We make small electric motors and sell them to makers of cordless tools, pumps and light machines.
They ask for a 12 V permanent-magnet brushed DC motor in the 42 mm frame, to fit mounts that they already have.

1. Rating at 12 V: about 8,000 rpm free (within 10%), 48 mN m continuous, and 0.4 N m at stall when warm. It must run alike both ways.
2. Supply: the customer's fused H-bridge gives 9 to 14 V and limits the current to 45 A. At 48 mN m and 12 V, the motor may draw 5 A at most.
3. Mounting: the common 775 face, with a pilot 17.5 mm across and 4.5 mm high, and two M4 threads 29 mm apart. Customers' screws may reach 7 mm behind the face.
4. Output: a plain round 5 mm shaft, standing 11 mm beyond the pilot. Customers press their own pinions on it.
5. Side load: 60 N square to the shaft, from any side, 6 mm beyond the pilot, at any speed that the supply gives.
6. Connection: push-on receptacles for 4.8 x 0.5 mm tabs to IEC 61210, pushed on with up to 67 N.
7. Size and mass: at most 105 mm over everything; it must pass through a 50 mm bore, and weigh no more than 420 g.
8. Surroundings: dry, fairly clean air inside a ventilated housing, -30 to 40 °C.
9. Life: 200 hours at the rated torque, without service.
10. Volume: 500,000 a year. This is a low-priced product, and price wins or loses the order.
11. Our press line takes sheet up to 2 mm thick. We can staff one hand-work station on the line, and no more.

**Design reasoning**

Lengths run rearward from the mounting face.

## What the ratings ask of the rotor

At 14 V the motor runs free at about 9,000 rpm; I size the bearings for 9,200. The electrical cases are 48 mN m steady, 0.4 N m at stall, and 45 A in frost, where the magnets are weakest against demagnetising.

Five teeth carry five coils of 27 turns, which makes 270 conductors. I estimate that a coil links 0.338 mWb, or about 0.29 T over a magnet's inner face.

- Torque: 270 x 0.338 mWb / 2π = 14.5 mN m/A.
- Free speed: with 0.7 A lost in friction, (12 - 0.7 x 0.41) / 0.0145 = 807 rad/s, or 7,700 rpm.
- Rated current: 48 / 14.5 + 0.7 = 4.0 A; I size the current path for 4.1.
- Resistance: a coil has 2.8 m of 0.5 mm wire, or 0.25 ohm cold. Two paths of two or three coils, warm, with the brushes, come to about 0.41 ohm.
- Stall: 12 / 0.41 = 29 A, which gives 0.41 N m after friction. That is with cool magnets: ferrite loses about 0.2% of its flux per kelvin, so 20 K of warming brings it under 0.4. The coils need thicker wire, whose fit in the slots is to be worked out.

Three teeth would need fewer coils, but in a sinusoidal field their torque dips by 13% between bars, against 5% with five.

## Returning the flux with thin sheet

| Choice | Option | Result |
|---|---|---|
| Flux return | 2 mm can alone | 0.169 mWb through 2 x 35 mm is 2.4 T: saturated |
| | Can of about 3 mm | Enough steel, but too thick for the press line |
| | **1.8 mm can and 1.25 mm ring** | 0.169 mWb through 104 mm² is 1.6 T |
| Front bearing | Sintered bush, 5 x 5 | 2.7 MPa x 2.4 m/s = 6.5 MPa m/s, against about 1.8 allowed |
| | **Ball bearing 605** | Over 7,000 h |
| Cooling | Closed can | About 15 W must leave through the skin |
| | **Fan inside** | Air passes the windings, and the customer fits nothing |

The ring covers only the magnets' length, so the steel goes where the flux is. Its 10.5 mm gap faces the middle of one magnet, where the flux divides and almost none runs round the can. Underneath, the stop for the magnets' lower edges is pushed 1.3 mm in from the can's wall. At its ends only about 90 mm² of steel stays in line, so the flux density rises to 1.9 T there.

The two ferrite arcs lie left and right of the line of the screws. A screw driven too far thus meets the gap between them, not a magnet. At its 7 mm it stops 2.9 mm short of the spring that holds them. The air gap is 14.7 - 14.25 = 0.45 mm.

At 45 A the armature puts about 220 kA/m on the magnets' tips (270 x 22.5 A x 130/360, over 9.8 mm of magnet and gap). Their own field adds about 65. The chosen grade should bear about 330 at -30 °C. This depends on the supply's current limit.

## A pinion's pull on a 5 mm shaft

The 60 N acts 9.3 mm ahead of the ball bearing's middle, and the bearings stand 68.5 mm apart. The front one takes 60 x (1 + 9.3/68.5) = 68 N, and the rear one 8 N. With a rating of about 1.1 kN, the ball bearing lasts (1100/68)³ million turns, or over 7,000 h at 9,200 rpm.

A sintered bush is enough at the rear: 8 N on 5 x 4.4 mm is 0.37 MPa, or 0.9 MPa m/s. Warm magnets raise the speed, but even a fifth more leaves over 6,000 h and 1.1 MPa m/s. The shaft bends at 558 N mm / 12.3 mm³ = 45 MPa, reversed each turn. Doubled for the bearing's press fit, that is 90, against over 250 for hardened 420. The shaft bows by about 0.03 mm, which the air gap easily allows.

The bearing sits against a 0.8 mm lip in the pilot, and the seat's mouth is swaged over it. It locates the rotor, and 0.7 mm stays free at the bush. The shaft's rear end stands 0.3 mm out of the rear boss, so it can be backed while a pinion is pressed on.

## Commutation that is alike both ways

Each brush is 3 mm wide on a 10 mm track. It covers 35 of a bar's 72 degrees, and shorts one coil at a time. A key on the commutator enters a keyway in the core and holds neutral timing within a degree.

A brush just a quarter turn from its terminal would leave a shorter spring leaf. I set the brushes 24 degrees further round, which makes room for a leaf with three bends. It presses with 1.15 N when new and an estimated 0.55 N after 4.5 mm of wear, where a stop catches it. With a lever of 17.1 mm, the new leaf is stressed to 1.15 x 17.1 / 0.053 = 370 MPa.

The fan's twelve blades are flat and radial, so it too works alike both ways. It draws air through both end faces and throws it out of four side slots.

## Pieces for half a million a year

| Piece | Material | Process | What the process asks |
|---|---|---|---|
| Can, end plate | Steel DC01, zinc plated | Drawn; bearing seats bored | Rounded corners, even wall |
| Flux ring | Steel DC01, zinc plated | Sheared, wrapped | One open gap |
| Laminations, 56 | Electrical steel M400-50A, 0.5 mm | Progressive die | Interlocks on the teeth |
| Shaft | Stainless steel 420 | Cut from wire, knurled, hardened, ground | Small steps |
| Spacer | Brass C360 | Turned | Plain tube |
| Commutator | Copper bars in bakelite | Stamped, then moulded in | Claws and a collar |
| Fan | PA6 | Moulded | Rings that don't overlap along the draw |
| Brush carrier | PA6-GF30 V0 | Moulded | Draft; posts for staking |
| Terminals | Brass C260 | Stamped | Flat blanks |
| Brush leaves | Phosphor bronze, 0.2 mm | Stamped, bent | Bends overset |
| Magnet spring | Spring steel | Wire bent | One U |

I buy the magnets, ball bearing, bush, washers, brushes, rivets, wire and epoxy. The motor has no cable: the tabs are the interface.

## Building from the rear

1. Press and swage the bearing into the can. Fit the magnets, their spring and the ring, then magnetise the arcs in place.
2. Press the core and spacer on the shaft, each to a stop. A 0.5 mm gap between them takes the core's tolerance of 0.25.
3. Coat the core, press on the commutator, wind, and weld the wires under the hooks. Skim the track from 10.3 to 10 mm.
4. Glue on the fan. Balance with putty, which is the one hand station.
5. Put the rotor in from the rear. Close the can with the end plate and its brush gear, while two pins through small holes hold the leaves open. Draw the pins and stake the rim.

The rim is staked for good, so a worn motor is replaced whole.

## Check against the brief

| Need | Verdict |
|---|---|
| Free speed | 7,700 rpm calculated, against 7,200 to 8,800; the flux is estimated, so to be tested, and the turns corrected if need be |
| 48 mN m continuous | Winding temperature to be tested in air at 40 °C |
| Stall torque | Missed with warm magnets: under 0.4 N m; needs thicker wire, then a test |
| Alike both ways | Timing and blades are neutral; the brush's drag loads its leaf differently each way, so to be tested |
| 5 A at rated torque | Met by calculation: 4.0 A |
| Face, screws, shaft | Met: pilot 17.5 x 4.5 mm; M4 at 29 mm, free to 7 mm; shaft 5 x 11 mm |
| 60 N side load | Met by calculation |
| Receptacles, 67 N | Tab size met; staked hold to be tested |
| 105 mm; 50 mm bore | Met: 91.8 mm; 44.5 mm |
| 420 g | Met: 347 g planned; adding the pieces gives about 367 g |
| -30 °C start | About 285 against 330 kA/m; to be tested |
| 200 h | Brush wear to be tested; 4.5 mm allows 0.022 mm an hour |
| Price | Not costed; to be done before release |
| Press line, hand work | Sheet met: 1.8 mm at most. One hand station planned, to be proved on the line |

Weak spots that stay open: phosphor bronze loses some force when hot, so brush pressure needs a hot test. There is no interference suppression, and the vents let dust in. Customers have yet to say whether their equipment suppresses interference, or the motor must carry capacitors.

design.py (build123d, millimetres) builds the pieces and their assembly, and ends with product, the parts list, where each made piece names the folder of its shop programs. Its other words: bodies: what moves as one, the first standing still; joins: how the copies of a body hold; joints: a tree, each at 0 in the pose drawn; flexible: thin and springy; springs: their two ends; cables: drawn only; order: each copy with the way it comes from, and how far; show: about six seconds of the product at work; stands: false if it is held, hung or bolted down; mounted: what a wall, door or bench holds; set: formed after fitting; in_place: wound, tied or threaded where it sits; yearly: how many are made in a year; spec: the ratings, loads, sizes and flows of such a product; drives: what moves each axis.

FILE: design.py
"""Permanent-magnet brushed DC motor, 42 mm frame, 12 V, 8,000 rpm.

Pieces that lie round the motor's axis have it as their z, pointing to the rear; y points to the upper mounting hole.
Lengths named _Z run from the can's front face.
"""
from math import asin, cos, degrees, radians, sin, sqrt, tan

from build123d import *


LEAD_IN, GLUE, PLAY = 0.3, 0.05, 0.1  # chamfers, bond lines and slip fits
DRAFT = 0.6  # degrees, on mouldings

# Can
CAN_D, CAN_L, CAN_EDGE = 42, 66.7, 3
WALL = 1.8
BOSS_D, BOSS_H, BOSS_HOLE, BOSS_EDGE, BOSS_ROOT = 17.5, 4.5, 10, 2, 0.4  # pilot of the 775 motor face
SCREW_D, SCREW_SPAN = 4, 29  # 775 motor face: two M4 x 0.7
SCREW_COLLAR_D, SCREW_COLLAR_EDGE, THREAD_L = 5.8, 0.4, 4  # collars drawn inward give one diameter of thread
DIMPLE_D, DIMPLE_H, DIMPLE_SPAN = 2.6, 0.5, 33.5
VENT_IN, VENT_OUT, VENT_FROM, VENT_TO, VENT_CORNER = 12.5, 16.5, 23, 60, 0.9
SLOT_W, SLOT_L, SLOT_Z, SLOT_CORNER, SLOTS = 17, 7, 44, 0.9, 4
RIM_D, RIM_Z = 40.4, 63.3  # step that the end plate lies on
CAP_TURN = 12  # degrees from the mounting holes to the terminals
NOTCH_W, NOTCH_X, NOTCH_H = 9.5, -3, 2.2
EAR_W, EAR_X = 2.8, 5.4
STAKE_W, STAKE_AT, STAKE_EDGE, STAKES = 3.5, 45, 0.6, 4
TAB_L, TAB_H, TAB_RAMP = 14, 1.3, 3  # a bridge lanced under the flux ring stops both magnets' lower edges
DENT_D, DENT_H, DENT_BACK, DENT_AT = 5, 1.3, 0.7, 35  # a D-shaped end stop for each magnet, on the underside
CAN_R, BORE_R = CAN_D / 2, CAN_D / 2 - WALL

# Flux ring
RING_T, RING_L, RING_Z = 1.25, 33, 8.5
RING_GAP, RING_GRIP, RING_FREE = 10.5, 0.08, 5  # wrapped 5 degrees further than it sits
RING_LUG_W, RING_LUG_L, RING_LUG_H = 2.5, 2, 0.7  # its front edge is staked into a window under the can
RING_IN = (CAN_D - RING_GRIP) / 2
RING_ARC = 360 - 2 * degrees(asin(RING_GAP / 2 / RING_IN))

# Front bearing, 605-2RS
SHAFT_D = 5
BEARING_D, BEARING_W, BEARING_INNER, BEARING_OUTER, BEARING_EDGE, SEAL_SINK = 14, 5, 7.5, 12.2, 0.25, 0.3
SEAT_D = BEARING_D - 0.01  # N7
LIP_T, SEAT_MOUTH = 0.8, 0.4  # the boss's floor is counterbored and its mouth coined, so that the whole ring lies in the seat
SWAGE_OVER, SWAGE_GROOVE_W, SWAGE_GROOVE_H = 0.5, 0.9, 0.55  # a ring punch turns the seat's mouth over the outer ring
BEARING_Z = LIP_T - BOSS_H
BEARING_END = BEARING_Z + BEARING_W

# Field
MAGNET_T, MAGNET_L, MAGNET_ARC, MAGNET_EDGE = 4.5, 35, 130, 0.5
CLIP_WIRE, CLIP_LEG, CLIP_Z = 1.2, 20, 18
CLIP_FREE, CLIP_PRESS = 10, 0.2  # its legs stand 10 degrees open when free, and press on the magnets' edges
CLIP_R = BORE_R - CLIP_WIRE / 2 - GLUE
CLIP_AT = radians(90 - MAGNET_ARC / 2) - asin((CLIP_WIRE / 2 - CLIP_PRESS) / CLIP_R)
CLIP_X, CLIP_Y = CLIP_R * sin(CLIP_AT), CLIP_R * cos(CLIP_AT)

# Core
POLES = 5  # teeth, coils and bars
CORE_D, CORE_Z, SHEET_T, SHEETS = 28.5, 11, 0.5, 56
YOKE_R, SHOE_R, TOOTH_W, MOUTH_W = 6, 12.8, 3.6, 2.3
YOKE_CORNER, SHOE_CORNER, TIP_CORNER = 0.8, 1.6, 0.3
LOCK_D, LOCK_H, LOCK_R = 1.5, 0.25, 9.5  # half-sheared interlocks
KEYWAY_W, KEYWAY_R = 1.3, 3.8  # takes the commutator's key; the putty makes up for its weight
COAT, COAT_SLEEVE, COAT_MASK = 0.25, 5, 8  # the commutator's seat is masked
PUTTY_L, PUTTY_T, PUTTY_Z = 9, 1.4, 26.5
POLE_STEP = 360 / POLES
KEY_AT = 1.5 * POLE_STEP
CORE_L = SHEETS * SHEET_T  # the die gauges the strip and adds or drops sheets, to hold this within 0.25
CORE_MID, CORE_END = CORE_Z + CORE_L / 2, CORE_Z + CORE_L
WINDING_Z = CORE_END + COAT
MAGNET_Z = CORE_MID - MAGNET_L / 2

# Shaft and what lies on it. The stack's rear face and the spacer's front face are each pressed to a stop, within 0.05 from the shaft's end.
# The stack's length is thus no part of the chain to the bush, whose 0.7 of clearance stays over 0.15 with all tolerances added.
SHAFT_OUT, SHAFT_EDGE = 11, 0.5
SHAFT_END, KNURL_D, KNURL_Z, KNURL_END = 71.3, 5.1, 6, CORE_END  # the knurl's crests are ground to this size, and end short of the commutator
ROTOR_BORE = 5.02  # passes the ground ends and bites on the knurl
BEARING_SEAT_D = SHAFT_D + 0.005  # k5
JOURNAL_D, JOURNAL_Z = 4.97, 63.5  # runs in the bush
SHAFT_Z = -BOSS_H - SHAFT_OUT
WASHER_T, WASHER_BORE, WASHER_D, SLINGER_D = 0.5, 5.1, 8.5, 10
SPACER_D, SPACER_GAP = 7, 0.5  # the gap takes the stack's tolerance, and fills with epoxy
SPACER_Z = BEARING_END + 2 * WASHER_T
SPACER_L = CORE_Z - SPACER_GAP - SPACER_Z

# Winding: 27 turns a coil, drawn as one bundle with its outer strands
WIRE_D, BUNDLE_D, BUNDLE_BEND, BUNDLE_PLAY, STRANDS = 0.5, 3.6, 2, 0.03, 14
TURN_LOW, TURN_HIGH = 2.1, 5.8  # an end turn passes under one neighbour and over the next
TURN_UNDER, TURN_OVER = (5.4, 1.6), (6, -1.3)
LEAD_FROM, LEAD_IN_HOOK = ((5.7, -2.6, TURN_HIGH), (5.8, -0.4, 4.5)), 9

# Commutator: five bars moulded into a phenolic hub, and skimmed on the finished rotor
COMM_D, BAR_T, SKIM, BAR_Z, TRACK_Z, BAR_END = 10, 0.8, 0.15, 51.2, 53, 60.6
SLIT_W, SLIT_DEPTH = 0.5, 0.5  # the resin stays this far under the track
HOOK_W, HOOK_R, HOOK_Z, HOOK_L, HOOK_BEND = 1.8, 6.3, 48.6, 2, 0.3
CLAW_W, CLAW_H, CLAW_SLOPE = 2, 0.9, 50  # each bar's rear end dives into the resin
COLLAR_D, COLLAR_Z = 12.8, 52.5  # its front end and riser lie under the hub's collar
HUB_D, HUB_CONE_Z, HUB_CAP_D, HUB_CAP_Z, HUB_END = 7.5, 47.3, 9.8, 62.9, 63.1
HUB_BORE = 4.98  # pressed on the ground shaft
KEY_W, KEY_L = 1.2, 2  # sets the timing within a degree
COMM_R = COMM_D / 2
BARREL_R = COMM_R + SKIM - BAR_T
RISER_Z = BAR_Z - HOOK_BEND - BAR_T
EYE_R = HOOK_R + BAR_T + WIRE_D / 2

# Fan
BLADES, FAN_D, FAN_H, BLADE_T, BLADE_TIP_T, BLADE_CORNER = 12, 35, 10.8, 1.15, 0.9, 0.8
FAN_RING_T, FAN_BASE, FAN_TOP = 1.5, (12.3, 14.1), (9.5, 11.5)
BLADE_NECK, BLADE_SHOULDER = (14.25, 4), 5  # clears the magnets' ends
FAN_PEG_W, FAN_PEG_L = 1.5, 3

# End plate and rear bush
PLATE_T, PLATE_PLAY, PLATE_BEND = 1.2, 0.15, 0.3
FIELD_D, FIELD_FOOT, FIELD_H = 27.6, 29, 2
REAR_BOSS_D, REAR_BOSS_H, REAR_HOLE, REAR_EDGE = 15, 4.5, 7.5, 1.5
REAR_VENT_R, REAR_VENT_W, REAR_VENT_ARC, REAR_VENT_AT, REAR_VENTS = 11, 2.3, 30, 40, 4
REAR_PORT_D, REAR_PORT_AT = 2.6, -5  # pins through these hold the leaves open while the cap goes on
PEG_D, PEG_R, PEG_PLAY = 2.8, 17.5, 0.25
POST_AT, PEG_AT, SPARE_AT = 59, 131.5, (38, 152)  # holes in the flange, each with its opposite
RECESS_W, RECESS_Y = 6.9, 15.4
BUSH_D, BUSH_L, BUSH_GRIP, BUSH_EDGE = 13, 5, 0.04, 0.5
PLATE_R = (RIM_D - PLATE_PLAY) / 2
BUSH_END = FIELD_H + REAR_BOSS_H

# Brush carrier
TRAY_W, TRAY_FLOOR, TRAY_WALL, TRAY_H, TRAY_HOLE, TRAY_CORNER, TRAY_ROOT = 31, 1.5, 1.3, 8.5, 17, 1, 0.35
SOCKET_H, SOCKET_POCKET = 3, 1
PAD_X, PAD_T, BACKER_X, BACKER_T = (1.5, 4), 2, (-4, -1.5), 2.2  # the terminal leans on these
CATCH_W, CATCH_H = 0.9, 1.1  # their ends, staked over the terminal's foot, take the 67 N of a receptacle being pushed on
STOP_AT, STOP_SIZE = (10.25, 4.9), (1.6, 3)  # catches the leaf after 4.5 of the brush's 6 have worn
PRONG_AT, PRONG_W, PRONG_H = 43, 2, 12
POST_HEAD_D, POST_HEAD_H = 4.2, 0.9
TRAY_PLAY = 0.15
TRAY_R = BORE_R - TRAY_PLAY

# Terminals: 4.8 x 0.5 push-on tabs, IEC 61210
TERMINAL_SPAN, TERMINAL_T, TERMINAL_W, TERMINAL_END, TERMINAL_TIP = 34.5, 0.5, 4.8, 76.3, 0.9
TERMINAL_HOLE, TERMINAL_HOLE_IN = 1.6, 3.2
FOOT_W, FOOT_L, FOOT_CORNER = 8, 9, 0.5
BARB_W, BARB_H, BARB_L, BARBS, BARB_GRIP = 5, 0.25, 1.4, 3, 0.08
RIVET_D, RIVET_PITCH, RIVET_HEAD_D, RIVET_HEAD_H = 1.2, 3.4, 2.1, 0.72
TERMINAL_Y = TERMINAL_SPAN / 2 - TERMINAL_T
FLOOR_Z = RIM_Z - TRAY_FLOOR

# Brushes and their leaves
BRUSH_W, BRUSH_H, BRUSH_L, BRUSH_Z = 3, 6, 8, 57  # covers 35 of a bar's 72 degrees, and shorts one coil at a time
TAIL_H, TAIL_L, TAIL_GRIP = 4, 2, 0.04
BRUSH_SKEW = 24  # degrees that each brush stands beyond a quarter turn from its terminal, for a longer leaf
LEAF_T, LEAF_W, LEAF_BEND, LEAF_KNEE = 0.2, 8, 2, 35
LEAF_HEEL, LEAF_ROOT, LEAF_FLANK, LEAF_TIP = 4, 4.6, 13.5, 4
LEAF_FREE = (11, 15, 8)  # degrees that its bends go further than they sit: 8.2 mm at the brush, 1.15 N new and 0.55 N at the stop
JAW_BEND, JAW_L = 0.5, 0.8  # lugs that are crimped on the brush's tail
LEAF_X = COMM_R + BRUSH_L - TAIL_L
BRUSH_AT = CAP_TURN - BRUSH_SKEW  # from the middle of a magnet; the commutator is keyed as far, for neutral timing

ON_FLOOR = (Align.CENTER, Align.CENTER, Align.MIN)
UNDER_FLOOR = (Align.CENTER, Align.CENTER, Align.MAX)


def polar(r, angle):
    return r * cos(radians(angle)), r * sin(radians(angle))


def profile(corners, plane=Plane.XZ):
    """A sketch through corners (u, v) or (u, v, radius)."""
    with BuildSketch(plane) as sketch:
        Polygon(*[c[:2] for c in corners], align=None)
        for u, v, radius in (c for c in corners if len(c) == 3):
            fillet(sketch.vertices().sort_by_distance((u, v, 0))[0], radius)
    return sketch.sketch


def radial(angle):
    """The plane through the axis at that angle: u is the radius, v runs along the axis."""
    return Plane.XZ.rotated((0, 0, angle))


def arc_band(inner, outer, start, end, corner=0):
    with BuildSketch() as band:
        with BuildLine():
            CenterArc((0, 0), outer, start, end - start)
            CenterArc((0, 0), inner, start, end - start)
            Line(polar(inner, start), polar(outer, start))
            Line(polar(inner, end), polar(outer, end))
        make_face()
        if corner:
            fillet(band.vertices(), corner)
    return band.sketch


def front_vents():
    return [arc_band(VENT_IN, VENT_OUT, a, a + VENT_TO - VENT_FROM, VENT_CORNER) for a in (VENT_FROM, 180 - VENT_TO, 180 + VENT_FROM, -VENT_TO)]


def rim_notches():
    """Side, middle, width and floor of the notches for the terminals and for the end plate's ears."""
    return [(side, side * x, width, floor) for side in (1, -1) for x, width, floor in ((NOTCH_X, NOTCH_W, CAN_L - NOTCH_H), (EAR_X, EAR_W, RIM_Z))]


def can_skin(length, hole, seat):
    """Outer and inner line of the drawn shell, each from the boss to the rim."""
    outer = [(hole, -BOSS_H), (BOSS_D / 2, -BOSS_H, BOSS_EDGE), (BOSS_D / 2, 0, BOSS_ROOT), (CAN_R, 0, CAN_EDGE), (CAN_R, length)]
    inner = [(hole, WALL - BOSS_H), (seat, WALL - BOSS_H, BOSS_EDGE - WALL), (seat, WALL, SEAT_MOUTH), (BORE_R, WALL, CAN_EDGE - WALL), (BORE_R, length)]
    return outer, inner


def dimples(z):
    with BuildPart() as caps:
        ball = (DIMPLE_D ** 2 / 4 + DIMPLE_H ** 2) / (2 * DIMPLE_H)
        with Locations((DIMPLE_SPAN / 2, 0, z + DIMPLE_H - ball), (-DIMPLE_SPAN / 2, 0, z + DIMPLE_H - ball)):
            Sphere(ball)
        split(bisect_by=Plane.XY.offset(z - DIMPLE_H / 5), keep=Keep.TOP)
    return caps.part


def dents(r):
    """Two caps that stand inward from that radius, each sheared square at the magnets' front end."""
    ball = (DENT_D ** 2 / 4 + DENT_H ** 2) / (2 * DENT_H)
    with BuildPart() as caps:
        with Locations(*[(*polar(r - DENT_H + ball, a), MAGNET_Z - DENT_BACK) for a in (-DENT_AT, 180 + DENT_AT)]):
            Sphere(ball)
        Cylinder(r + GLUE, MAGNET_Z, align=ON_FLOOR, mode=Mode.INTERSECT)
    return caps.part


def screw_collar():
    r, foot = SCREW_COLLAR_D / 2, SCREW_COLLAR_D / 2 + SCREW_COLLAR_EDGE + PLAY
    with BuildPart() as collar:
        revolve(profile([(0, WALL - PLAY), (foot, WALL - PLAY), (foot, WALL), (r, WALL, SCREW_COLLAR_EDGE), (r, THREAD_L, SCREW_COLLAR_EDGE), (0, THREAD_L)]), Axis.Z)
    return collar.part


def make_can(staked=True):
    outer, inner = can_skin(CAN_L, BOSS_HOLE / 2, SEAT_D / 2)
    with BuildPart() as can:
        revolve(profile(outer + inner[::-1]), Axis.Z)
        add(dimples(WALL))
        add(dimples(0), mode=Mode.SUBTRACT)
        # Air inlets and mounting holes in the face
        for vent in front_vents():
            extrude(vent, WALL, dir=(0, 0, 1), mode=Mode.SUBTRACT)
        with GridLocations(0, SCREW_SPAN, 1, 2):
            add(screw_collar())
            Cylinder(SCREW_D / 2, THREAD_L, align=ON_FLOOR, mode=Mode.SUBTRACT)
        # Air outlets round the fan
        for k in range(SLOTS):
            with BuildSketch(radial(360 * k / SLOTS)):
                with Locations((0, SLOT_Z + SLOT_L / 2)):
                    RectangleRounded(SLOT_W, SLOT_L, SLOT_CORNER)
            extrude(amount=CAN_R, mode=Mode.SUBTRACT)
        for side, x, width, floor in rim_notches():
            with Locations((x, side * CAN_R / 2, floor)):
                Box(width, CAN_R, CAN_L - floor, align=ON_FLOOR, mode=Mode.SUBTRACT)
        # Window for the flux ring's lug
        with Locations((0, -CAN_R, RING_Z + RING_LUG_L / 2)):
            Box(RING_LUG_W + 2 * PLAY, 4 * WALL, RING_LUG_L + 2 * PLAY, mode=Mode.SUBTRACT)
        revolve(profile([(0, BEARING_Z), (SEAT_D / 2, BEARING_Z, BOSS_EDGE - WALL), (SEAT_D / 2, WALL), (0, WALL)]), Axis.Z, mode=Mode.SUBTRACT)
        lead_in = (RIM_D / 2, CAN_L - LEAD_IN), (RIM_D / 2 + LEAD_IN, CAN_L)
        revolve(profile([(0, RIM_Z), (RIM_D / 2, RIM_Z), *lead_in, (0, CAN_L)]), Axis.Z, mode=Mode.SUBTRACT)
        if staked:
            z0, z1 = CORE_MID - TAB_L / 2, CORE_MID + TAB_L / 2
            for r, mode in ((BORE_R, Mode.ADD), (CAN_R, Mode.SUBTRACT)):
                bridge = [(r + GLUE, z0), (r + GLUE, z1), (r - TAB_H, z1 - TAB_RAMP), (r - TAB_H, z0 + TAB_RAMP)]
                revolve(profile(bridge, radial(180 + MAGNET_ARC / 2)), Axis.Z, 180 - MAGNET_ARC, mode=mode)
                add(dents(r), mode=mode)
            # The seat's mouth is swaged over the bearing's outer ring, all round
            seat, groove = SEAT_D / 2, SEAT_D / 2 + SEAT_MOUTH
            revolve(profile([(seat, BEARING_END - BEARING_EDGE), (groove, BEARING_END - BEARING_EDGE), (groove, WALL), (seat, WALL), (seat - SWAGE_OVER, WALL - BEARING_EDGE),
                             (seat - SWAGE_OVER, BEARING_END), (seat - BEARING_EDGE, BEARING_END)]), Axis.Z)
            revolve(profile([(groove, WALL), (groove + SWAGE_GROOVE_W / 2, WALL - SWAGE_GROOVE_H), (groove + SWAGE_GROOVE_W, WALL)]), Axis.Z, mode=Mode.SUBTRACT)
            # Four lugs of the lip are folded onto the end plate
            lip, top, arc = CAN_R - RIM_D / 2, RIM_Z + PLATE_T, degrees(STAKE_W / CAN_R)
            for k in range(STAKES):
                plane = radial(STAKE_AT + 360 * k / STAKES - arc / 2)
                revolve(profile([(BORE_R, top), (CAN_R + lip, top), (CAN_R + lip, CAN_L), (BORE_R, CAN_L)], plane), Axis.Z, arc, mode=Mode.SUBTRACT)
                revolve(profile([(CAN_R - NOTCH_H, top), (CAN_R, top), (CAN_R, top + lip, STAKE_EDGE), (CAN_R - NOTCH_H, top + lip)], plane), Axis.Z, arc)
    return can.part


def make_flux_ring(staked=True):
    with BuildPart() as ring:
        extrude(arc_band(RING_IN, RING_IN + RING_T, -RING_ARC / 2, RING_ARC / 2), RING_L, dir=(0, 0, 1))
        if staked:
            half = degrees(RING_LUG_W / 2 / RING_IN)
            for r, mode in ((RING_IN, Mode.ADD), (RING_IN + RING_T, Mode.SUBTRACT)):
                extrude(arc_band(r - RING_LUG_H, r + GLUE, -90 - half, -90 + half), RING_LUG_L, dir=(0, 0, 1), mode=mode)
    return ring.part


def make_bearing_outer_ring():
    bore, land, out = BEARING_INNER / 2 + PLAY, BEARING_OUTER / 2, BEARING_D / 2
    with BuildPart() as ring:
        with BuildSketch(Plane.XZ):
            with Locations((land, 0)):
                race = Rectangle(out - land, BEARING_W, align=Align.MIN)
            chamfer(race.vertices().group_by(Axis.X)[-1], BEARING_EDGE)
            with Locations((bore, SEAL_SINK)):
                Rectangle(land - bore, BEARING_W - 2 * SEAL_SINK, align=Align.MIN)
        revolve(axis=Axis.Z)
    return ring.part


def make_bearing_inner_ring():
    with BuildPart() as ring:
        Cylinder(BEARING_INNER / 2, BEARING_W, align=ON_FLOOR)
        Hole(SHAFT_D / 2)
        chamfer(ring.edges().filter_by(GeomType.CIRCLE).group_by(SortBy.RADIUS)[0], BEARING_EDGE)
    return ring.part


def make_magnet():
    inner, outer = BORE_R - MAGNET_T, BORE_R - GLUE
    with BuildPart() as magnet:
        with BuildSketch(radial(-MAGNET_ARC / 2)) as section:
            with Locations((inner, 0)):
                Rectangle(outer - inner, MAGNET_L, align=Align.MIN)
            chamfer(section.vertices(), MAGNET_EDGE)
        revolve(axis=Axis.Z, revolution_arc=MAGNET_ARC)
    return magnet.part


def make_magnet_spring():
    with BuildPart() as spring:
        with BuildLine(Plane.XZ) as path:
            Line((CLIP_X, CLIP_LEG), (CLIP_X, 0))
            ThreePointArc((CLIP_X, 0), (0, -CLIP_X), (-CLIP_X, 0))
            Line((-CLIP_X, 0), (-CLIP_X, CLIP_LEG))
        with BuildSketch(Plane.XY.offset(CLIP_LEG)):
            with Locations((CLIP_X, 0)):
                Circle(CLIP_WIRE / 2)
        sweep(path=path.line)
    return spring.part


def make_shaft():
    r, length = SHAFT_D / 2, SHAFT_END - SHAFT_Z
    seat, knurl = BEARING_SEAT_D / 2, KNURL_D / 2
    steps = [(r, BEARING_Z - LEAD_IN), (seat, BEARING_Z), (seat, KNURL_Z - LEAD_IN), (knurl, KNURL_Z), (knurl, KNURL_END), (r, KNURL_END + LEAD_IN),
             (r, JOURNAL_Z - LEAD_IN), (JOURNAL_D / 2, JOURNAL_Z)]
    with BuildPart() as shaft:
        revolve(profile([(0, 0), (r, 0), *[(u, z - SHAFT_Z) for u, z in steps], (JOURNAL_D / 2, length), (0, length)]), Axis.Z)
        rims = shaft.edges().filter_by(GeomType.CIRCLE).sort_by(Axis.Z)
        chamfer([rims[0], rims[-1]], SHAFT_EDGE)
    return shaft.part


def winding_slot(lining=0):
    """The slot on +x, open beyond the core's rim, less a lining."""
    with BuildSketch() as slot:
        add(arc_band(YOKE_R + lining, SHOE_R - lining, -POLE_STEP / 2, POLE_STEP / 2))
        with PolarLocations(0, 2, -POLE_STEP / 2, 2 * POLE_STEP):
            Rectangle(CORE_D, TOOTH_W + 2 * lining, mode=Mode.SUBTRACT)
        fillet(slot.vertices().sort_by(Axis.X)[:2], YOKE_CORNER - lining)
        fillet(slot.vertices().sort_by_distance((0, 0, 0))[-2:], SHOE_CORNER - lining)
        with Locations((CORE_D / 2, 0)):
            Rectangle(CORE_D / 2 - YOKE_R, MOUTH_W - 2 * lining)
        neck = [v for v in slot.vertices() if abs(abs(v.Y) - MOUTH_W / 2 + lining) < 1e-3 and SHOE_R - 1 < v.X < SHOE_R]
        fillet(neck, TIP_CORNER + lining)
    return slot.sketch


def core_outline(diameter, lining=0):
    with BuildSketch() as outline:
        Circle(diameter / 2)
        with PolarLocations(0, POLES):
            add(winding_slot(lining), mode=Mode.SUBTRACT)
    return outline.sketch


def keyway():
    with BuildSketch() as notch:
        with PolarLocations(KEYWAY_R, 1, KEY_AT):
            RectangleRounded(KEYWAY_R / 2, KEYWAY_W, SHEET_T / 2, align=(Align.MAX, Align.CENTER))
    return notch.sketch


def interlocks():
    return [polar(LOCK_R, (k + 0.5) * POLE_STEP) for k in range(POLES)]


def make_lamination():
    with BuildPart() as sheet:
        extrude(core_outline(CORE_D), SHEET_T, dir=(0, 0, 1))
        Hole(ROTOR_BORE / 2)
        extrude(keyway(), SHEET_T, mode=Mode.SUBTRACT)
        # A peg on each tooth sits in the pit of the next sheet
        with Locations(*interlocks()):
            Cylinder(LOCK_D / 2, SHEET_T + LOCK_H, align=ON_FLOOR)
            Cylinder(LOCK_D / 2, LOCK_H, align=ON_FLOOR, mode=Mode.SUBTRACT)
    return sheet.part


def make_end_lamination():
    """Closes the stack: its interlocks are punched through."""
    with BuildPart() as sheet:
        extrude(core_outline(CORE_D), SHEET_T, dir=(0, 0, 1))
        Hole(ROTOR_BORE / 2)
        extrude(keyway(), SHEET_T, mode=Mode.SUBTRACT)
        with Locations(*interlocks()):
            Hole(LOCK_D / 2)
    return sheet.part


def make_core_insulation():
    with BuildPart() as coat:
        with BuildSketch(Plane.XY.offset(-COAT)):
            add(core_outline(CORE_D - COAT, COAT))
        extrude(amount=CORE_L + 2 * COAT)
        extrude(core_outline(CORE_D), CORE_L, dir=(0, 0, 1), mode=Mode.SUBTRACT)
        Cylinder(SPACER_D / 2 + COAT, COAT_SLEEVE, align=UNDER_FLOOR)
        with Locations((0, 0, -SPACER_GAP)):
            Cylinder(SPACER_D / 2, COAT_SLEEVE, align=UNDER_FLOOR, mode=Mode.SUBTRACT)
        with Locations((0, 0, CORE_L)):
            Cylinder(COAT_MASK / 2, COAT, align=ON_FLOOR, mode=Mode.SUBTRACT)
        Hole(KNURL_D / 2)
    return coat.part


def make_balancing_putty():
    """A dab in the mouth of a slot, on the rotor's light side."""
    with BuildPart() as putty:
        Box(PUTTY_T, MOUTH_W - 2 * COAT, PUTTY_L, align=(Align.MAX, Align.CENTER, Align.MIN))
        fillet(putty.edges().filter_by(Axis.Y), PUTTY_T / 3)
    return putty.part


def make_spacer():
    with BuildPart() as spacer:
        Cylinder(SPACER_D / 2, SPACER_L, align=ON_FLOOR)
        Hole(ROTOR_BORE / 2)
        chamfer(spacer.edges().filter_by(GeomType.CIRCLE).group_by(SortBy.RADIUS)[0].sort_by(Axis.Z)[-1], LEAD_IN)
    return spacer.part


def make_thrust_washer(diameter=WASHER_D):
    with BuildPart() as washer:
        Cylinder(diameter / 2, WASHER_T, align=ON_FLOOR)
        Hole(WASHER_BORE / 2)
    return washer.part


def make_oil_slinger():
    return make_thrust_washer(SLINGER_D)


def make_coil():
    """Lies round the two teeth beside +x; its origin is the middle of the core."""
    half, r, face = radians(POLE_STEP / 2), BUNDLE_D / 2, CORE_L / 2 + COAT
    aside = r + BUNDLE_PLAY
    along = (TOOTH_W / 2 + COAT + r + aside * cos(half)) / sin(half)
    x, y, _ = Vector(along, -aside).rotate(Axis.Z, POLE_STEP)
    with BuildPart() as coil:
        with BuildLine() as turn:
            FilletPolyline((x, y, 0), (x, y, face + TURN_LOW), (*TURN_UNDER, face + TURN_LOW), (*TURN_OVER, face + TURN_HIGH), (x, -y, face + TURN_HIGH), (x, -y, 0), radius=BUNDLE_BEND)
        with BuildSketch():
            with BuildLine():
                rim = [Vector(x, y) + Vector(polar(r - WIRE_D / 3 * (k % 2 == 0), 180 * k / STRANDS)) for k in range(2 * STRANDS + 1)]
                for k in range(STRANDS):
                    ThreePointArc(*rim[2 * k:2 * k + 3])
            make_face()
        sweep(path=turn.line)
        mirror(about=Plane.XY)
        # Start and finish of the wire, each welded into half of a hook
        eye = HOOK_Z - CORE_MID
        for way, (u, v, w) in zip((-1, 1), LEAD_FROM):
            enters = BRUSH_AT + way * (POLE_STEP / 2 - LEAD_IN_HOOK)
            with BuildLine() as lead:
                held = ThreePointArc(*[(*polar(EYE_R, enters + way * LEAD_IN_HOOK * k / 2), eye) for k in range(3)])
                Spline((u, v, face + w), held @ 0, tangents=[(0, 0, 1), held % 0])
            with BuildSketch(Plane((u, v, face + w))):
                Circle(WIRE_D / 2)
            sweep(path=lead.line)
    return coil.part


def bar_skin(folded):
    """Inner and outer line of a bar before skimming, each from the tip of its claw to the tip of its hook."""
    shelf, tight, wide = HOOK_R, HOOK_BEND, HOOK_BEND + BAR_T
    eye, top = WIRE_D / 2, shelf + BAR_T
    slope = radians(CLAW_SLOPE)
    r, z = BARREL_R - CLAW_H, BAR_END + PLAY + tight * tan(slope / 2) + CLAW_H / tan(slope)
    inner = [(r, z), (BARREL_R, BAR_END + PLAY + tight * tan(slope / 2), tight), (BARREL_R, RISER_Z, wide), (shelf, RISER_Z, tight)]
    outer = [(r + BAR_T * cos(slope), z + BAR_T * sin(slope)), (COMM_R + SKIM, BAR_END + PLAY + wide * tan(slope / 2), wide), (COMM_R + SKIM, RISER_Z + BAR_T, tight), (top, RISER_Z + BAR_T, wide)]
    if folded:
        snug = 0.99  # leaves a land between the fold's two quarter rounds
        inner += [(shelf, HOOK_Z - eye - BAR_T, (eye + BAR_T) * snug), (top + WIRE_D + BAR_T, HOOK_Z - eye - BAR_T, (eye + BAR_T) * snug), (top + WIRE_D + BAR_T, HOOK_Z + HOOK_L)]
        outer += [(top, HOOK_Z - eye, eye * snug), (top + WIRE_D, HOOK_Z - eye, eye * snug), (top + WIRE_D, HOOK_Z + HOOK_L)]
    else:
        tip = EYE_R + HOOK_L + radians(90) * (eye + BAR_T / 2)
        inner += [(shelf, HOOK_Z - eye - BAR_T, eye + BAR_T), (tip, HOOK_Z - eye - BAR_T)]
        outer += [(top, HOOK_Z - eye, eye), (tip, HOOK_Z - eye)]
    return [[(c[0], c[1] - BAR_Z, *c[2:]) for c in line] for line in (inner, outer)]


def make_commutator_bar(folded=True, skimmed=True):
    inner, outer = bar_skin(folded)
    with BuildPart() as bar:
        revolve(profile(inner + outer[::-1], radial(-POLE_STEP / 2)), Axis.Z, POLE_STEP)
        with PolarLocations(0, 2, -POLE_STEP / 2, 2 * POLE_STEP):
            Box(2 * COMM_D, SLIT_W, 4 * COMM_D, mode=Mode.SUBTRACT)
        # Ahead of the brush track only the hook is left, and behind it only the claw
        for width, z, side in ((HOOK_W, 0, Align.MAX), (CLAW_W, BAR_END - BAR_Z, Align.MIN)):
            with Locations((0, width / 2, z), (0, -width / 2 - COMM_D, z)):
                Box(2 * COMM_D, COMM_D, COMM_D, align=(Align.MIN, Align.MIN, side), mode=Mode.SUBTRACT)
        if skimmed:
            z = TRACK_Z - BAR_Z
            revolve(profile([(COMM_R, z), (COMM_R + 2 * SKIM, z - 2 * SKIM), (COMM_R + 2 * SKIM, z + COMM_D), (COMM_R, z + COMM_D)], radial(-90)), Axis.Z, 180, mode=Mode.SUBTRACT)
    return bar.part


def bar_places():
    """Where the bars lie in the hub."""
    return [Location((0, 0, BAR_Z - CORE_END), (0, 0, (k + 0.5) * POLE_STEP)) for k in range(POLES)]


def make_commutator_hub():
    """Its origin is the middle of the nose, which seats on the core."""
    bore, neck, collar, floor, cap, lean = HUB_BORE / 2, HUB_D / 2, COLLAR_D / 2, COMM_R - SLIT_DEPTH, HUB_CAP_D / 2, radians(DRAFT)
    section = [(bore, CORE_END + LEAD_IN), (bore + LEAD_IN, CORE_END), (neck, CORE_END), (neck + (HUB_CONE_Z - CORE_END) * lean, HUB_CONE_Z),
               (collar, HOOK_Z - WIRE_D / 2), (collar - (COLLAR_Z - HOOK_Z) * lean, COLLAR_Z, LEAD_IN), (floor, COLLAR_Z), (floor, BAR_END),
               (cap, BAR_END), (cap, HUB_CAP_Z), (neck, HUB_END), (bore, HUB_END)]
    bar = make_commutator_bar(folded=False, skimmed=False)
    with BuildPart() as hub:
        revolve(profile([(c[0], c[1] - CORE_END, *c[2:]) for c in section]), Axis.Z)
        with Locations(*bar_places()):
            add(bar, mode=Mode.SUBTRACT)
        # The slits between the bars run out at the rear
        with BuildSketch(Plane.XY.offset(BAR_END - CORE_END)):
            with PolarLocations(0, POLES):
                Rectangle(COMM_D, SLIT_W, align=(Align.MIN, Align.CENTER))
            Circle(floor, mode=Mode.SUBTRACT)
        extrude(amount=HUB_END - BAR_END, mode=Mode.SUBTRACT)
        # The key enters the laminations' keyway
        with BuildSketch(Plane.XY.offset(LEAD_IN)):
            with PolarLocations(KEYWAY_R - PLAY, 1, KEY_AT - BRUSH_AT):
                RectangleRounded(KEYWAY_R - SHAFT_D / 2 - 2 * PLAY, KEY_W, LEAD_IN, align=(Align.MAX, Align.CENTER))
        extrude(amount=-KEY_L - LEAD_IN)
        chamfer(hub.faces().sort_by(Axis.Z)[0].edges(), 2 * PLAY)
    return hub.part


def blade_edge():
    """The blades' front edge, from the small ring out to the tip."""
    return [(FAN_TOP[1], FAN_H - FAN_RING_T), (FAN_BASE[0], FAN_RING_T), (FAN_BASE[1], FAN_RING_T), BLADE_NECK, (FAN_D / 2, BLADE_SHOULDER)]


def make_fan():
    with BuildPart() as blade:
        with BuildSketch(Plane.YZ):
            Polygon((-BLADE_T / 2, 0), (BLADE_T / 2, 0), (BLADE_TIP_T / 2, FAN_H), (-BLADE_TIP_T / 2, FAN_H), align=None)
        extrude(amount=FAN_D)
        root = FAN_TOP[1] - FAN_RING_T / 3
        revolve(profile([*blade_edge(), (FAN_D / 2 - PLAY, FAN_H, BLADE_CORNER), (root, FAN_H), (root, FAN_H - FAN_RING_T)], radial(-90)), Axis.Z, 180, mode=Mode.INTERSECT)
    with BuildPart() as fan:
        for (inner, outer), z in ((FAN_BASE, 0), (FAN_TOP, FAN_H - FAN_RING_T)):
            with BuildSketch(Plane.XY.offset(z)):
                Circle(outer)
                Circle(inner, mode=Mode.SUBTRACT)
            extrude(amount=FAN_RING_T)
        with PolarLocations(0, BLADES):
            add(blade.part)
        # Pegs key it into the mouths of the slots
        with BuildSketch():
            with PolarLocations(sum(FAN_BASE) / 2, POLES):
                RectangleRounded(FAN_RING_T, FAN_PEG_W, TIP_CORNER)
        extrude(amount=-FAN_PEG_L, taper=DRAFT)
    return fan.part


def plate_skin(rim, hole):
    """Outer and inner line of the end plate, each from the boss to the rim."""
    boss, top, bend = REAR_BOSS_D / 2, FIELD_H + PLATE_T, PLATE_BEND + PLATE_T
    run = (FIELD_FOOT - FIELD_D) / 2
    shift = PLATE_T * (sqrt(run ** 2 + FIELD_H ** 2) - run) / FIELD_H
    outer = [(hole, BUSH_END + PLATE_T), (boss, BUSH_END + PLATE_T, REAR_EDGE), (boss, top, PLATE_BEND), (FIELD_D / 2, top, bend), (FIELD_FOOT / 2, PLATE_T, PLATE_BEND), (rim, PLATE_T)]
    inner = [(hole, BUSH_END), (boss - PLATE_T, BUSH_END, REAR_EDGE - PLATE_T), (boss - PLATE_T, FIELD_H, bend), (FIELD_D / 2 - shift, FIELD_H, PLATE_BEND), (FIELD_FOOT / 2 - shift, 0, bend), (rim, 0)]
    return outer, inner


def plate_outline():
    with BuildSketch() as outline:
        Circle(PLATE_R)
        with PolarLocations(0, 2, -CAP_TURN):
            with Locations((EAR_X, CAN_R / 2)):
                Rectangle(EAR_W - 2 * PLAY, CAN_R)
        Circle(CAN_R - PLAY, mode=Mode.INTERSECT)
        with PolarLocations(RECESS_Y, 2, 90):
            Rectangle(CAN_R, RECESS_W, align=(Align.MIN, Align.CENTER), mode=Mode.SUBTRACT)
    return outline.sketch


def rear_vents():
    vents = []
    for k in range(REAR_VENTS):
        with BuildSketch() as vent:
            SlotArc(Edge.make_circle(REAR_VENT_R, start_angle=-REAR_VENT_ARC / 2, end_angle=REAR_VENT_ARC / 2), REAR_VENT_W, rotation=REAR_VENT_AT + 360 * k / REAR_VENTS)
        vents.append(vent.sketch)
    return vents


def plate_holes():
    """Diameter and place of each round hole but the middle one."""
    rings = [(REAR_PORT_D, REAR_VENT_R, REAR_PORT_AT)] + [(PEG_D, PEG_R, a) for a in (POST_AT, PEG_AT, *SPARE_AT)]
    return [(d, polar(r, a + side)) for d, r, a in rings for side in (0, 180)]


def make_end_plate():
    outer, inner = plate_skin(CAN_R, REAR_HOLE / 2)
    height = BUSH_END + PLATE_T
    with BuildPart() as plate:
        revolve(profile(outer + inner[::-1]), Axis.Z)
        extrude(plate_outline(), height, dir=(0, 0, 1), mode=Mode.INTERSECT)
        for vent in rear_vents():
            extrude(vent, height, dir=(0, 0, 1), mode=Mode.SUBTRACT)
        for d, place in plate_holes():
            with Locations(place):
                Cylinder(d / 2, height, align=ON_FLOOR, mode=Mode.SUBTRACT)
        revolve(profile([(0, 0), (BUSH_D / 2, 0), (BUSH_D / 2, BUSH_END, REAR_EDGE - PLATE_T), (0, BUSH_END)]), Axis.Z, mode=Mode.SUBTRACT)
    return plate.part


def make_rear_bush():
    with BuildPart() as bush:
        Cylinder((BUSH_D + BUSH_GRIP) / 2, BUSH_L, align=ON_FLOOR)
        chamfer(bush.edges().filter_by(GeomType.CIRCLE), BUSH_EDGE)
        Hole(SHAFT_D / 2)
        chamfer(bush.edges().filter_by(GeomType.CIRCLE).group_by(SortBy.RADIUS)[0], LEAD_IN)
    return bush.part


def tray_outline(inset):
    with BuildSketch() as outline:
        Circle(TRAY_R - inset)
        Rectangle(TRAY_W - 2 * inset, CAN_D, mode=Mode.INTERSECT)
        fillet(outline.vertices(), TRAY_CORNER)
    return outline.sketch


def terminal_post(left, right, face, back):
    with BuildSketch() as post:
        with Locations((left, min(face, back))):
            Rectangle(right - left, abs(back - face), align=Align.MIN)
        Circle(TRAY_R - PLAY, mode=Mode.INTERSECT)
    return post.sketch


def make_brush_carrier(staked=True):
    """Its origin is the middle of the back, which lies on the end plate."""
    lean, peg = radians(DRAFT), PEG_D - PEG_PLAY
    with BuildPart() as half:
        # Pad and backer take the leaf's moment on the terminal, and are staked over its foot
        for (left, right), y, thick, way in ((PAD_X, TERMINAL_Y + TERMINAL_T, PAD_T, 1), (BACKER_X, TERMINAL_Y - LEAF_T, BACKER_T, -1)):
            post, catch = (terminal_post(left, right, y - way * over, y + way * thick) for over in (0, CATCH_W))
            stock = 0 if staked else CATCH_H * catch.area / post.area
            extrude(Plane.XY.offset(-TRAY_FLOOR) * post, FOOT_L + stock, dir=(0, 0, -1), taper=DRAFT)
            if staked:
                extrude(Plane.XY.offset(-TRAY_FLOOR - FOOT_L) * offset(catch, -FOOT_L * lean, mode=Mode.PRIVATE), CATCH_H, dir=(0, 0, -1))
        # The stop catches the leaf
        with BuildSketch(Plane.XY.offset(-TRAY_FLOOR)):
            with Locations(STOP_AT):
                RectangleRounded(*STOP_SIZE, TRAY_ROOT)
        extrude(amount=TRAY_FLOOR - TRAY_H, taper=DRAFT)
        # The socket fills the end plate's recess and rests on the can's step
        with BuildSketch():
            with Locations((0, RECESS_Y + PLAY)):
                Rectangle(RECESS_W - 2 * PLAY, CAN_R, align=(Align.CENTER, Align.MIN))
            Circle(PLATE_R - PLAY, mode=Mode.INTERSECT)
        extrude(amount=SOCKET_H)
        with Locations(polar(PEG_R, PEG_AT), polar(PEG_R, POST_AT)):
            Cylinder(peg / 2, PLATE_T, align=ON_FLOOR)
        with Locations((*polar(PEG_R, POST_AT), PLATE_T)):
            if staked:
                Cone(POST_HEAD_D / 2, PEG_D / 2, POST_HEAD_H, align=ON_FLOOR)
            else:
                head = (POST_HEAD_D ** 2 + POST_HEAD_D * PEG_D + PEG_D ** 2) / 3 * POST_HEAD_H
                Cylinder(peg / 2, head / peg ** 2, align=ON_FLOOR)
    with BuildPart() as carrier:
        # Tray, with a prong at each corner that leads it into the can
        Cone(TRAY_R - PRONG_H * lean, TRAY_R, PRONG_H, align=UNDER_FLOOR)
        extrude(profile([(-TRAY_W / 2, 0), (-TRAY_W / 2 + PRONG_H * lean, -PRONG_H), (TRAY_W / 2 - PRONG_H * lean, -PRONG_H), (TRAY_W / 2, 0)]), CAN_R, both=True, mode=Mode.INTERSECT)
        with BuildSketch(Plane.XY.offset(-TRAY_FLOOR)):
            add(tray_outline(TRAY_WALL))
        with BuildSketch(Plane.XY.offset(-PRONG_H)):
            add(tray_outline(TRAY_WALL - (PRONG_H - TRAY_FLOOR) * lean))
        loft(mode=Mode.SUBTRACT)
        fillet(carrier.faces().filter_by(Plane.XY).sort_by(Axis.Z)[-2].edges(), TRAY_ROOT)
        x, y = polar(TRAY_R - TRAY_WALL / 2, PRONG_AT)
        for plane, gap in ((Plane.XZ, x - PRONG_W / 2), (Plane.YZ, y - PRONG_W / 2)):
            slope = (PRONG_H - TRAY_H) * 3 * lean
            extrude(profile([(-gap, -TRAY_H), (-gap - slope, -PRONG_H), (gap + slope, -PRONG_H), (gap, -TRAY_H)], plane), CAN_R, both=True, mode=Mode.SUBTRACT)
        with PolarLocations(0, 2):
            add(half.part)
        # Grooves for the rivets' heads
        with BuildSketch(Plane.XY.offset(-TRAY_FLOOR)):
            with GridLocations(0, TERMINAL_SPAN, 1, 2):
                RectangleRounded(RIVET_HEAD_D + 2 * PLAY, 2 * (RIVET_HEAD_H + PLAY), RIVET_HEAD_H)
        extrude(amount=-TRAY_H, taper=-DRAFT, mode=Mode.SUBTRACT)
        # Ways for the commutator and the air, and for the pins that hold the leaves open
        Cylinder(TRAY_HOLE / 2, TRAY_FLOOR, align=UNDER_FLOOR, mode=Mode.SUBTRACT)
        with PolarLocations(REAR_VENT_R, 2, REAR_PORT_AT):
            Cylinder(REAR_PORT_D / 2, TRAY_FLOOR, align=UNDER_FLOOR, mode=Mode.SUBTRACT)
        for vent in rear_vents()[1::2]:
            extrude(vent, TRAY_FLOOR, dir=(0, 0, -1), mode=Mode.SUBTRACT)
        with GridLocations(0, TERMINAL_SPAN - TERMINAL_T, 1, 2):
            Box(BARB_W - BARB_GRIP, TERMINAL_T + PLAY, TRAY_FLOOR, align=UNDER_FLOOR, mode=Mode.SUBTRACT)
            Box(BARB_W - BARB_GRIP, SOCKET_POCKET, SOCKET_H, align=ON_FLOOR, mode=Mode.SUBTRACT)
    return carrier.part


def terminal_corners():
    """The flat terminal; its origin is between the shoulders, which stop on the carrier's floor."""
    blade, length = TERMINAL_W / 2, TERMINAL_END - FLOOR_Z
    side = [(FOOT_W / 2, -FOOT_L, FOOT_CORNER), (FOOT_W / 2, 0, FOOT_CORNER), (BARB_W / 2, 0)]
    for k in range(BARBS):
        side += [(BARB_W / 2, (k + 0.5) * BARB_L), (BARB_W / 2 - BARB_H, (k + 1) * BARB_L), (BARB_W / 2 if k < BARBS - 1 else blade, (k + 1) * BARB_L)]
    side += [(blade, length - TERMINAL_TIP, FOOT_CORNER), (blade - TERMINAL_TIP, length, FOOT_CORNER)]
    return side + [(-c[0], *c[1:]) for c in side[::-1]]


def terminal_holes():
    rivets = [(RIVET_D + PLAY, (0, BRUSH_Z - FLOOR_Z + side * RIVET_PITCH / 2)) for side in (-1, 1)]
    return [(TERMINAL_HOLE, (0, TERMINAL_END - FLOOR_Z - TERMINAL_HOLE_IN)), *rivets]


def make_terminal():
    with BuildPart() as terminal:
        extrude(profile(terminal_corners(), Plane.XY), TERMINAL_T, dir=(0, 0, 1))
        for d, place in terminal_holes():
            with Locations(place):
                Hole(d / 2)
    return terminal.part


def leaf_line(inset):
    """A face of the leaf, from the heel past the terminal and its three bends to the tip."""
    knee, skew, bend = radians(LEAF_KNEE), radians(BRUSH_SKEW), LEAF_BEND + LEAF_T - inset
    root, y, flank, arm = LEAF_ROOT - inset * tan(knee / 2), TERMINAL_Y - inset, LEAF_FLANK - inset, LEAF_X + LEAF_T - inset
    tip = Vector(arm, -LEAF_TIP).rotate(Axis.Z, -BRUSH_SKEW)
    return [(-LEAF_HEEL, y), (root, y, bend), (flank, y - (flank - root) * tan(knee), bend), (flank, (flank * cos(skew) - arm) / sin(skew), bend), (tip.X, tip.Y)]


def make_brush_leaf():
    """In its working place round the motor's axis, level with the middle of the brush."""
    back, jaw, seat = LEAF_X + LEAF_T, BRUSH_W / 2 - TAIL_GRIP / 2, Plane.XY.rotated((0, 0, -BRUSH_SKEW))
    root, tip = jaw + LEAF_T + JAW_BEND, back + JAW_BEND + JAW_L
    with BuildPart() as leaf:
        extrude(profile(leaf_line(0) + leaf_line(LEAF_T)[::-1], Plane.XY), LEAF_W / 2, both=True)
        with PolarLocations(LEAF_X, 1, -BRUSH_SKEW):
            Box(4 * LEAF_T, 2 * root, TAIL_H, mode=Mode.SUBTRACT)
        for s in (1, -1):
            lug = [(LEAF_X, s * (root + LEAF_T)), (LEAF_X, s * jaw, JAW_BEND + LEAF_T), (tip, s * jaw), (tip, s * (jaw + LEAF_T)), (back, s * (jaw + LEAF_T), JAW_BEND), (back, s * (root + LEAF_T))]
            extrude(profile(lug, seat), TAIL_H / 2 - LEAF_T, both=True)
        with BuildSketch(Plane.XZ.offset(-TERMINAL_Y)):
            with GridLocations(0, RIVET_PITCH, 1, 2):
                Circle((RIVET_D + PLAY) / 2)
        extrude(amount=LEAF_T, mode=Mode.SUBTRACT)
    return leaf.part


def make_brush():
    """Its origin is the middle of the shoulders; the running face looks to -x."""
    with BuildPart() as brush:
        Box(BRUSH_L - TAIL_L + COMM_R / 2, BRUSH_W, BRUSH_H, align=(Align.MAX, Align.CENTER, Align.CENTER))
        with Locations((-LEAF_X, 0)):
            Cylinder(COMM_R, BRUSH_H, mode=Mode.SUBTRACT)
        Box(TAIL_L, BRUSH_W, TAIL_H, align=(Align.MIN, Align.CENTER, Align.CENTER))
        chamfer(brush.edges().group_by(Axis.X)[-1], LEAD_IN)
    return brush.part


def make_rivet():
    grip = TERMINAL_T + LEAF_T
    with BuildPart() as rivet:
        with BuildSketch(Plane.XZ):
            with BuildLine():
                ball = (RIVET_HEAD_D ** 2 / 4 + RIVET_HEAD_H ** 2) / (2 * RIVET_HEAD_H)
                RadiusArc((0, RIVET_HEAD_H), (RIVET_HEAD_D / 2, 0), ball)
                Polyline((RIVET_HEAD_D / 2, 0), (RIVET_D / 2, 0), (RIVET_D / 2, -grip), (RIVET_HEAD_D / 2, -grip))
                RadiusArc((RIVET_HEAD_D / 2, -grip), (0, -grip - RIVET_HEAD_H), ball)
                Line((0, -grip - RIVET_HEAD_H), (0, RIVET_HEAD_H))
            make_face()
        revolve(axis=Axis.Z)
    return rivet.part


AXIS_H = CAN_R + RING_T
MOTOR = Plane((0, 0, AXIS_H), x_dir=(-1, 0, 0), z_dir=(0, 1, 0)).location


def at(z, turn=0):
    return MOTOR * Location((0, 0, z), (0, 0, turn))


def point(x, y, z):
    return list((MOTOR * Location((x, y, z))).position)

if __name__ == "__main__":
    magnet, lamination, coil, bar, washer = make_magnet(), make_lamination(), make_coil(), make_commutator_bar(), make_thrust_washer()
    terminal, leaf, brush, rivet, putty = make_terminal(), make_brush_leaf(), make_brush(), make_rivet(), make_balancing_putty()
    sides, poles = (CAP_TURN, CAP_TURN + 180), [k * POLE_STEP for k in range(POLES)]
    assembly = Compound(children=[
        at(0) * make_can(),  # Can-1
        at(RING_Z) * make_flux_ring(),  # Flux ring-1
        at(BEARING_Z) * make_bearing_outer_ring(),  # Bearing outer ring-1
        at(BEARING_Z) * make_bearing_inner_ring(),  # Bearing inner ring-1
        *[at(MAGNET_Z, a) * magnet for a in (0, 180)],  # Magnet
        at(CLIP_Z) * Location((0, CLIP_Y, 0)) * make_magnet_spring(),  # Magnet spring-1
        at(SHAFT_Z) * make_shaft(),  # Shaft-1
        *[at(CORE_Z + k * SHEET_T) * lamination for k in range(SHEETS - 1)],  # Lamination
        at(CORE_END - SHEET_T) * make_end_lamination(),  # End lamination-1
        at(SPACER_Z) * make_spacer(),  # Spacer-1
        at(CORE_Z) * make_core_insulation(),  # Core insulation-1
        *[at(CORE_MID, a) * coil for a in poles],  # Coil
        at(CORE_END, BRUSH_AT) * make_commutator_hub(),  # Commutator hub-1
        *[at(CORE_END, BRUSH_AT) * place * bar for place in bar_places()],  # Commutator bar
        at(WINDING_Z) * make_fan(),  # Fan-1
        *[at(PUTTY_Z, a) * Location((CORE_D / 2 - COAT, 0, 0)) * putty for a in poles[1:3]],  # Balancing putty
        *[at(z) * washer for z in (BEARING_END + WASHER_T, BEARING_END, HUB_END + WASHER_T)],  # Thrust washer
        at(HUB_END) * make_oil_slinger(),  # Oil slinger-1
        at(RIM_Z, CAP_TURN) * make_end_plate(),  # End plate-1
        at(RIM_Z + BUSH_END - BUSH_L) * make_rear_bush(),  # Rear bush-1
        at(RIM_Z, CAP_TURN) * make_brush_carrier(),  # Brush carrier-1
        *[at(FLOOR_Z, a) * Location((0, TERMINAL_SPAN / 2, 0), (90, 0, 0)) * terminal for a in sides],  # Terminal
        *[at(BRUSH_Z, a) * leaf for a in sides],  # Brush leaf
        *[at(BRUSH_Z, a - BRUSH_SKEW) * Location((LEAF_X, 0, 0)) * brush for a in sides],  # Brush
        *[at(BRUSH_Z + s * RIVET_PITCH / 2, a) * Location((0, TERMINAL_SPAN / 2, 0), (-90, 0, 0)) * rivet for a in sides for s in (-1, 1)],  # Rivet
    ])


def copies(name, count):
    return [f"{name}-{k + 1}" for k in range(count)]


FRONT, REAR = [0, -1, 0], [0, 1, 0]
STACK = [*copies("Lamination", SHEETS - 1), "End lamination-1"]
COILS, BARS, PUTTY = copies("Coil", POLES), copies("Commutator bar", POLES), copies("Balancing putty", 2)


def brush_arm(n):
    side = 180 * (n - 1)
    inward, across = list(-Plane(at(0, CAP_TURN + side)).y_dir), list(-Plane(at(0, BRUSH_AT + side)).x_dir)
    return {"group": f"brush arm {n}", "steps": [
        {"put": [f"Terminal-{n}"]},
        {"put": [f"Brush leaf-{n}"], "from": inward, "travel": 30},
        {"put": [f"Rivet-{2 * n - 1}", f"Rivet-{2 * n}"], "from": inward, "travel": 10},
        {"put": [f"Brush-{n}"], "from": across, "travel": 8}]}


product = {
    "name": "Brushed DC motor, 42 mm frame, 12 V",
    "yearly": 500000,
    "pieces": {
        "Can": {"folder": "can", "material": "steel DC01", "finish": "zinc steel", "set": True},
        "Flux ring": {"folder": "flux_ring", "material": "steel DC01", "finish": "zinc steel", "set": True},
        "Bearing outer ring": {"bought": "ball bearing 605-2RS, 5 x 14 x 5", "material": "bearing steel 100Cr6", "finish": "blackened steel", "grams": 2.7},
        "Bearing inner ring": {"bought": "ball bearing 605-2RS, 5 x 14 x 5", "material": "bearing steel 100Cr6", "finish": "steel", "grams": 0.9},
        "Magnet": {"bought": "ferrite arc magnet Y28H-2 (Br 0.37 T, HcJ 382 kA/m), 38.3 x 29.4 x 35, 130 degrees, radially oriented, supplied blank and magnetised in the can", "material": "ferrite", "finish": "#303033 paint", "grams": 29},
        "Magnet spring": {"folder": "magnet_spring", "material": "spring steel", "finish": "steel", "flexible": True},
        "Shaft": {"folder": "shaft", "material": "stainless steel 420", "finish": "steel"},
        "Lamination": {"folder": "lamination", "material": "electrical steel M400-50A", "finish": "steel"},
        "End lamination": {"folder": "end_lamination", "material": "electrical steel M400-50A", "finish": "steel"},
        "Spacer": {"folder": "spacer", "material": "brass C360", "finish": "brass"},
        "Core insulation": {"bought": "epoxy insulating resin powder, class F", "material": "epoxy", "finish": "#3f8f3a plastic", "grams": 2.6},
        "Coil": {"bought": "enamelled copper wire 0.5 mm, grade 2, 2.8 m", "material": "copper", "finish": "copper", "grams": 5},
        "Commutator hub": {"folder": "commutator_hub", "material": "bakelite", "finish": "#2a211e plastic"},
        "Commutator bar": {"folder": "commutator_bar", "material": "copper", "finish": "copper", "set": True},
        "Fan": {"folder": "fan", "material": "PA6", "finish": "#e6dfb4 plastic"},
        "Balancing putty": {"bought": "two-part epoxy resin putty", "material": "epoxy", "finish": "white plastic", "grams": 0.05},
        "Thrust washer": {"bought": "vulcanised fibre washer 5.1 x 8.5 x 0.5", "material": "vulcanised fibre", "finish": "#d9783f plastic", "grams": 0.025},
        "Oil slinger": {"bought": "vulcanised fibre washer 5.1 x 10 x 0.5", "material": "vulcanised fibre", "finish": "#a8392c plastic", "grams": 0.04},
        "End plate": {"folder": "end_plate", "material": "steel DC01", "finish": "zinc steel"},
        "Rear bush": {"bought": "sintered bronze bush 5 x 13 x 5, sized and oil-impregnated", "material": "sintered bronze", "finish": "bronze", "grams": 3.7},
        "Brush carrier": {"folder": "brush_carrier", "material": "PA6-GF30 V0", "finish": "white plastic", "set": True},
        "Terminal": {"folder": "terminal", "material": "brass C260", "finish": "brass"},
        "Brush leaf": {"folder": "brush_leaf", "material": "phosphor bronze", "finish": "phosphor bronze", "flexible": True},
        "Brush": {"bought": "copper-graphite motor brush 3 x 6 x 8, 12 V", "material": "graphite", "finish": "#4d3c38 paint", "grams": 0.5},
        "Rivet": {"bought": "RIVET 1.2x0.7", "material": "brass C260", "finish": "brass"},
    },
    "bodies": {
        "stator": ["Can-1"],
        "rotor": ["Shaft-1", "Bearing inner ring-1", *STACK, "Spacer-1", "Core insulation-1", *COILS, "Commutator hub-1", *BARS, "Fan-1", *PUTTY, *copies("Thrust washer", 3), "Oil slinger-1"],  # the two rear washers lie loose on the shaft
    },
    "joins": [
        ["Flux ring-1", "Can-1", "press"],  # the open ring grips by its own spring
        ["Flux ring-1", "Can-1", "stake"],
        ["Bearing outer ring-1", "Can-1", "press"],
        ["Bearing outer ring-1", "Can-1", "stake"],
        *[[m, "Can-1", "glue"] for m in copies("Magnet", 2)],
        ["End plate-1", "Can-1", "stake"],
        ["Rear bush-1", "End plate-1", "press"],
        ["Brush carrier-1", "End plate-1", "stake"],
        *[[f"Terminal-{n}", "Brush carrier-1", "stake"] for n in (1, 2)],  # barbs hold it until pad and backer are staked
        *[[f"Brush-{n}", f"Brush leaf-{n}", "crimp"] for n in (1, 2)],
        ["Bearing inner ring-1", "Shaft-1", "press"],  # with retaining compound, against a knock on the shaft's end
        *[[sheet, "Shaft-1", "press"] for sheet in STACK],
        ["Spacer-1", "Shaft-1", "press"],
        ["Commutator hub-1", "Shaft-1", "press"],
        ["Core insulation-1", STACK[-1], "glue"],  # powder, fused onto the whole hot stack
        *[[c, "Core insulation-1", "glue"] for c in COILS],  # impregnating varnish
        *[["Commutator hub-1", b, "overmould"] for b in BARS],
        *[[c, BARS[k - side], "weld"] for k, c in enumerate(COILS) for side in (0, 1)],  # resistance welds under the hooks
        ["Fan-1", "Core insulation-1", "glue"],
        *[[dab, "Core insulation-1", "glue"] for dab in PUTTY],
    ],
    "joints": [{"name": "rotor", "type": "hinge", "on": "stator", "moves": "rotor", "at": point(0, 0, CORE_MID), "axis": FRONT}],
    "drives": [{"joint": "rotor", "by": ["Magnet-1", "Coil-1"], "rated": 0.048, "peak": 0.4, "speed": 47400, "brake": False}],
    "springs": [{"copy": "Magnet spring-1", "from": ["stator", point(CLIP_X, CLIP_Y, CLIP_Z + CLIP_LEG)], "to": ["stator", point(-CLIP_X, CLIP_Y, CLIP_Z + CLIP_LEG)]}],
    # Supply: one rail, 12 V from a fused H-bridge outside the motor, limited to 45 A; 0.7 A free, 4.1 A rated, 29 A at stall when warm. It plugs onto the two tabs.
    # Circuit: Terminal-1, rivets, Brush leaf-1, Brush-1, a bar, two paths through the closed ring of five coils, a bar, Brush-2, Brush leaf-2, rivets, Terminal-2.
    # Each coil's two leads are part of it and end under the hooks. The motor is sold without cable, brake, encoder or board.
    "cables": [],
    "order": [
        {"put": ["Can-1"]},
        {"put": ["Bearing outer ring-1", "Bearing inner ring-1"], "from": REAR, "travel": 75},  # to the lip, then swaged in
        {"put": ["Magnet-1", "Magnet-2"], "from": REAR, "travel": 65},  # against the dents
        {"put": ["Magnet spring-1"], "from": REAR, "travel": 60},
        {"put": ["Flux ring-1"], "from": FRONT, "travel": 60},  # staked over an anvil in the can
        # Magnetising station: one two-pole pulse across the can leaves Magnet-1 north inside and Magnet-2 south inside; the flux is then checked.
        {"group": "commutator", "steps": [{"put": BARS}, {"put": ["Commutator hub-1"], "from": FRONT, "travel": 30}]},  # the bars stand in the mould, and the hub is shot round them
        {"group": "stack", "steps": [{"put": STACK[-1:]}, *[{"put": [sheet], "from": FRONT, "travel": 5} for sheet in STACK[-2::-1]]]},
        {"group": "armature", "steps": [
            {"put": ["Shaft-1"]},
            {"put": ["@stack"], "from": REAR, "travel": 65},  # its rear face to the press's stop
            {"put": ["Spacer-1"], "from": FRONT, "travel": 30},  # its front face to the press's stop
            {"put": ["Core insulation-1"], "in_place": "poured"},  # powder coated
            {"put": ["@commutator"], "from": REAR, "travel": 40},  # key in the keyway, nose on the core
            *[{"put": [c], "in_place": "wound"} for c in COILS],
            # Skimming station: with the hooks welded and the varnish cured, the lathe turns the track from 10.3 to 10, true to the shaft.
            {"put": ["Fan-1"], "from": REAR, "travel": 40},
            {"put": PUTTY, "in_place": "poured"},  # dabbed on at the balancing machine
            {"put": ["Thrust washer-1"], "from": FRONT, "travel": 22},
            {"put": ["Thrust washer-2"], "from": FRONT, "travel": 22},
            {"put": ["Oil slinger-1"], "from": REAR, "travel": 10},
            {"put": ["Thrust washer-3"], "from": REAR, "travel": 10}]},
        {"put": ["@armature"], "from": REAR, "travel": 90},
        brush_arm(1),
        brush_arm(2),
        {"group": "rear cap", "steps": [
            {"put": ["End plate-1"]},
            {"put": ["Rear bush-1"], "from": FRONT, "travel": 12},
            {"put": ["Brush carrier-1"], "from": FRONT, "travel": 12},
            {"put": ["@brush arm 1"], "from": FRONT, "travel": 30},
            {"put": ["@brush arm 2"], "from": FRONT, "travel": 30}]},
        {"put": ["@rear cap"], "from": REAR, "travel": 25},  # with the leaves held open by two pins, which are drawn out after
    ],
    "show": [{"move": {"rotor": 180}, "seconds": 1.5}, {"move": {"rotor": 1440}, "seconds": 2.5, "steady": True}, {"move": {"rotor": 0}, "seconds": 2}],
    "stands": False,
    "mounted": ["Can-1"],
    "spec": {
        "grams": 347, "volts": 12, "watts": 49, "size": [TERMINAL_END - SHAFT_Z, 2 * AXIS_H, 2 * AXIS_H],
        "mates": [["Can-1", "M4"], ["Can-1", f"holes {SCREW_SPAN}"]],  # the screws may enter 7 from the face
        "loads": [{"joint": "rotor", "newton_metres": 0.4}, {"on": "Shaft-1", "newtons": 60, "way": [0, 0, -1], "at": point(0, 0, SHAFT_Z + SHAFT_D)}],  # stall torque, and a pinion's side load
    },
}
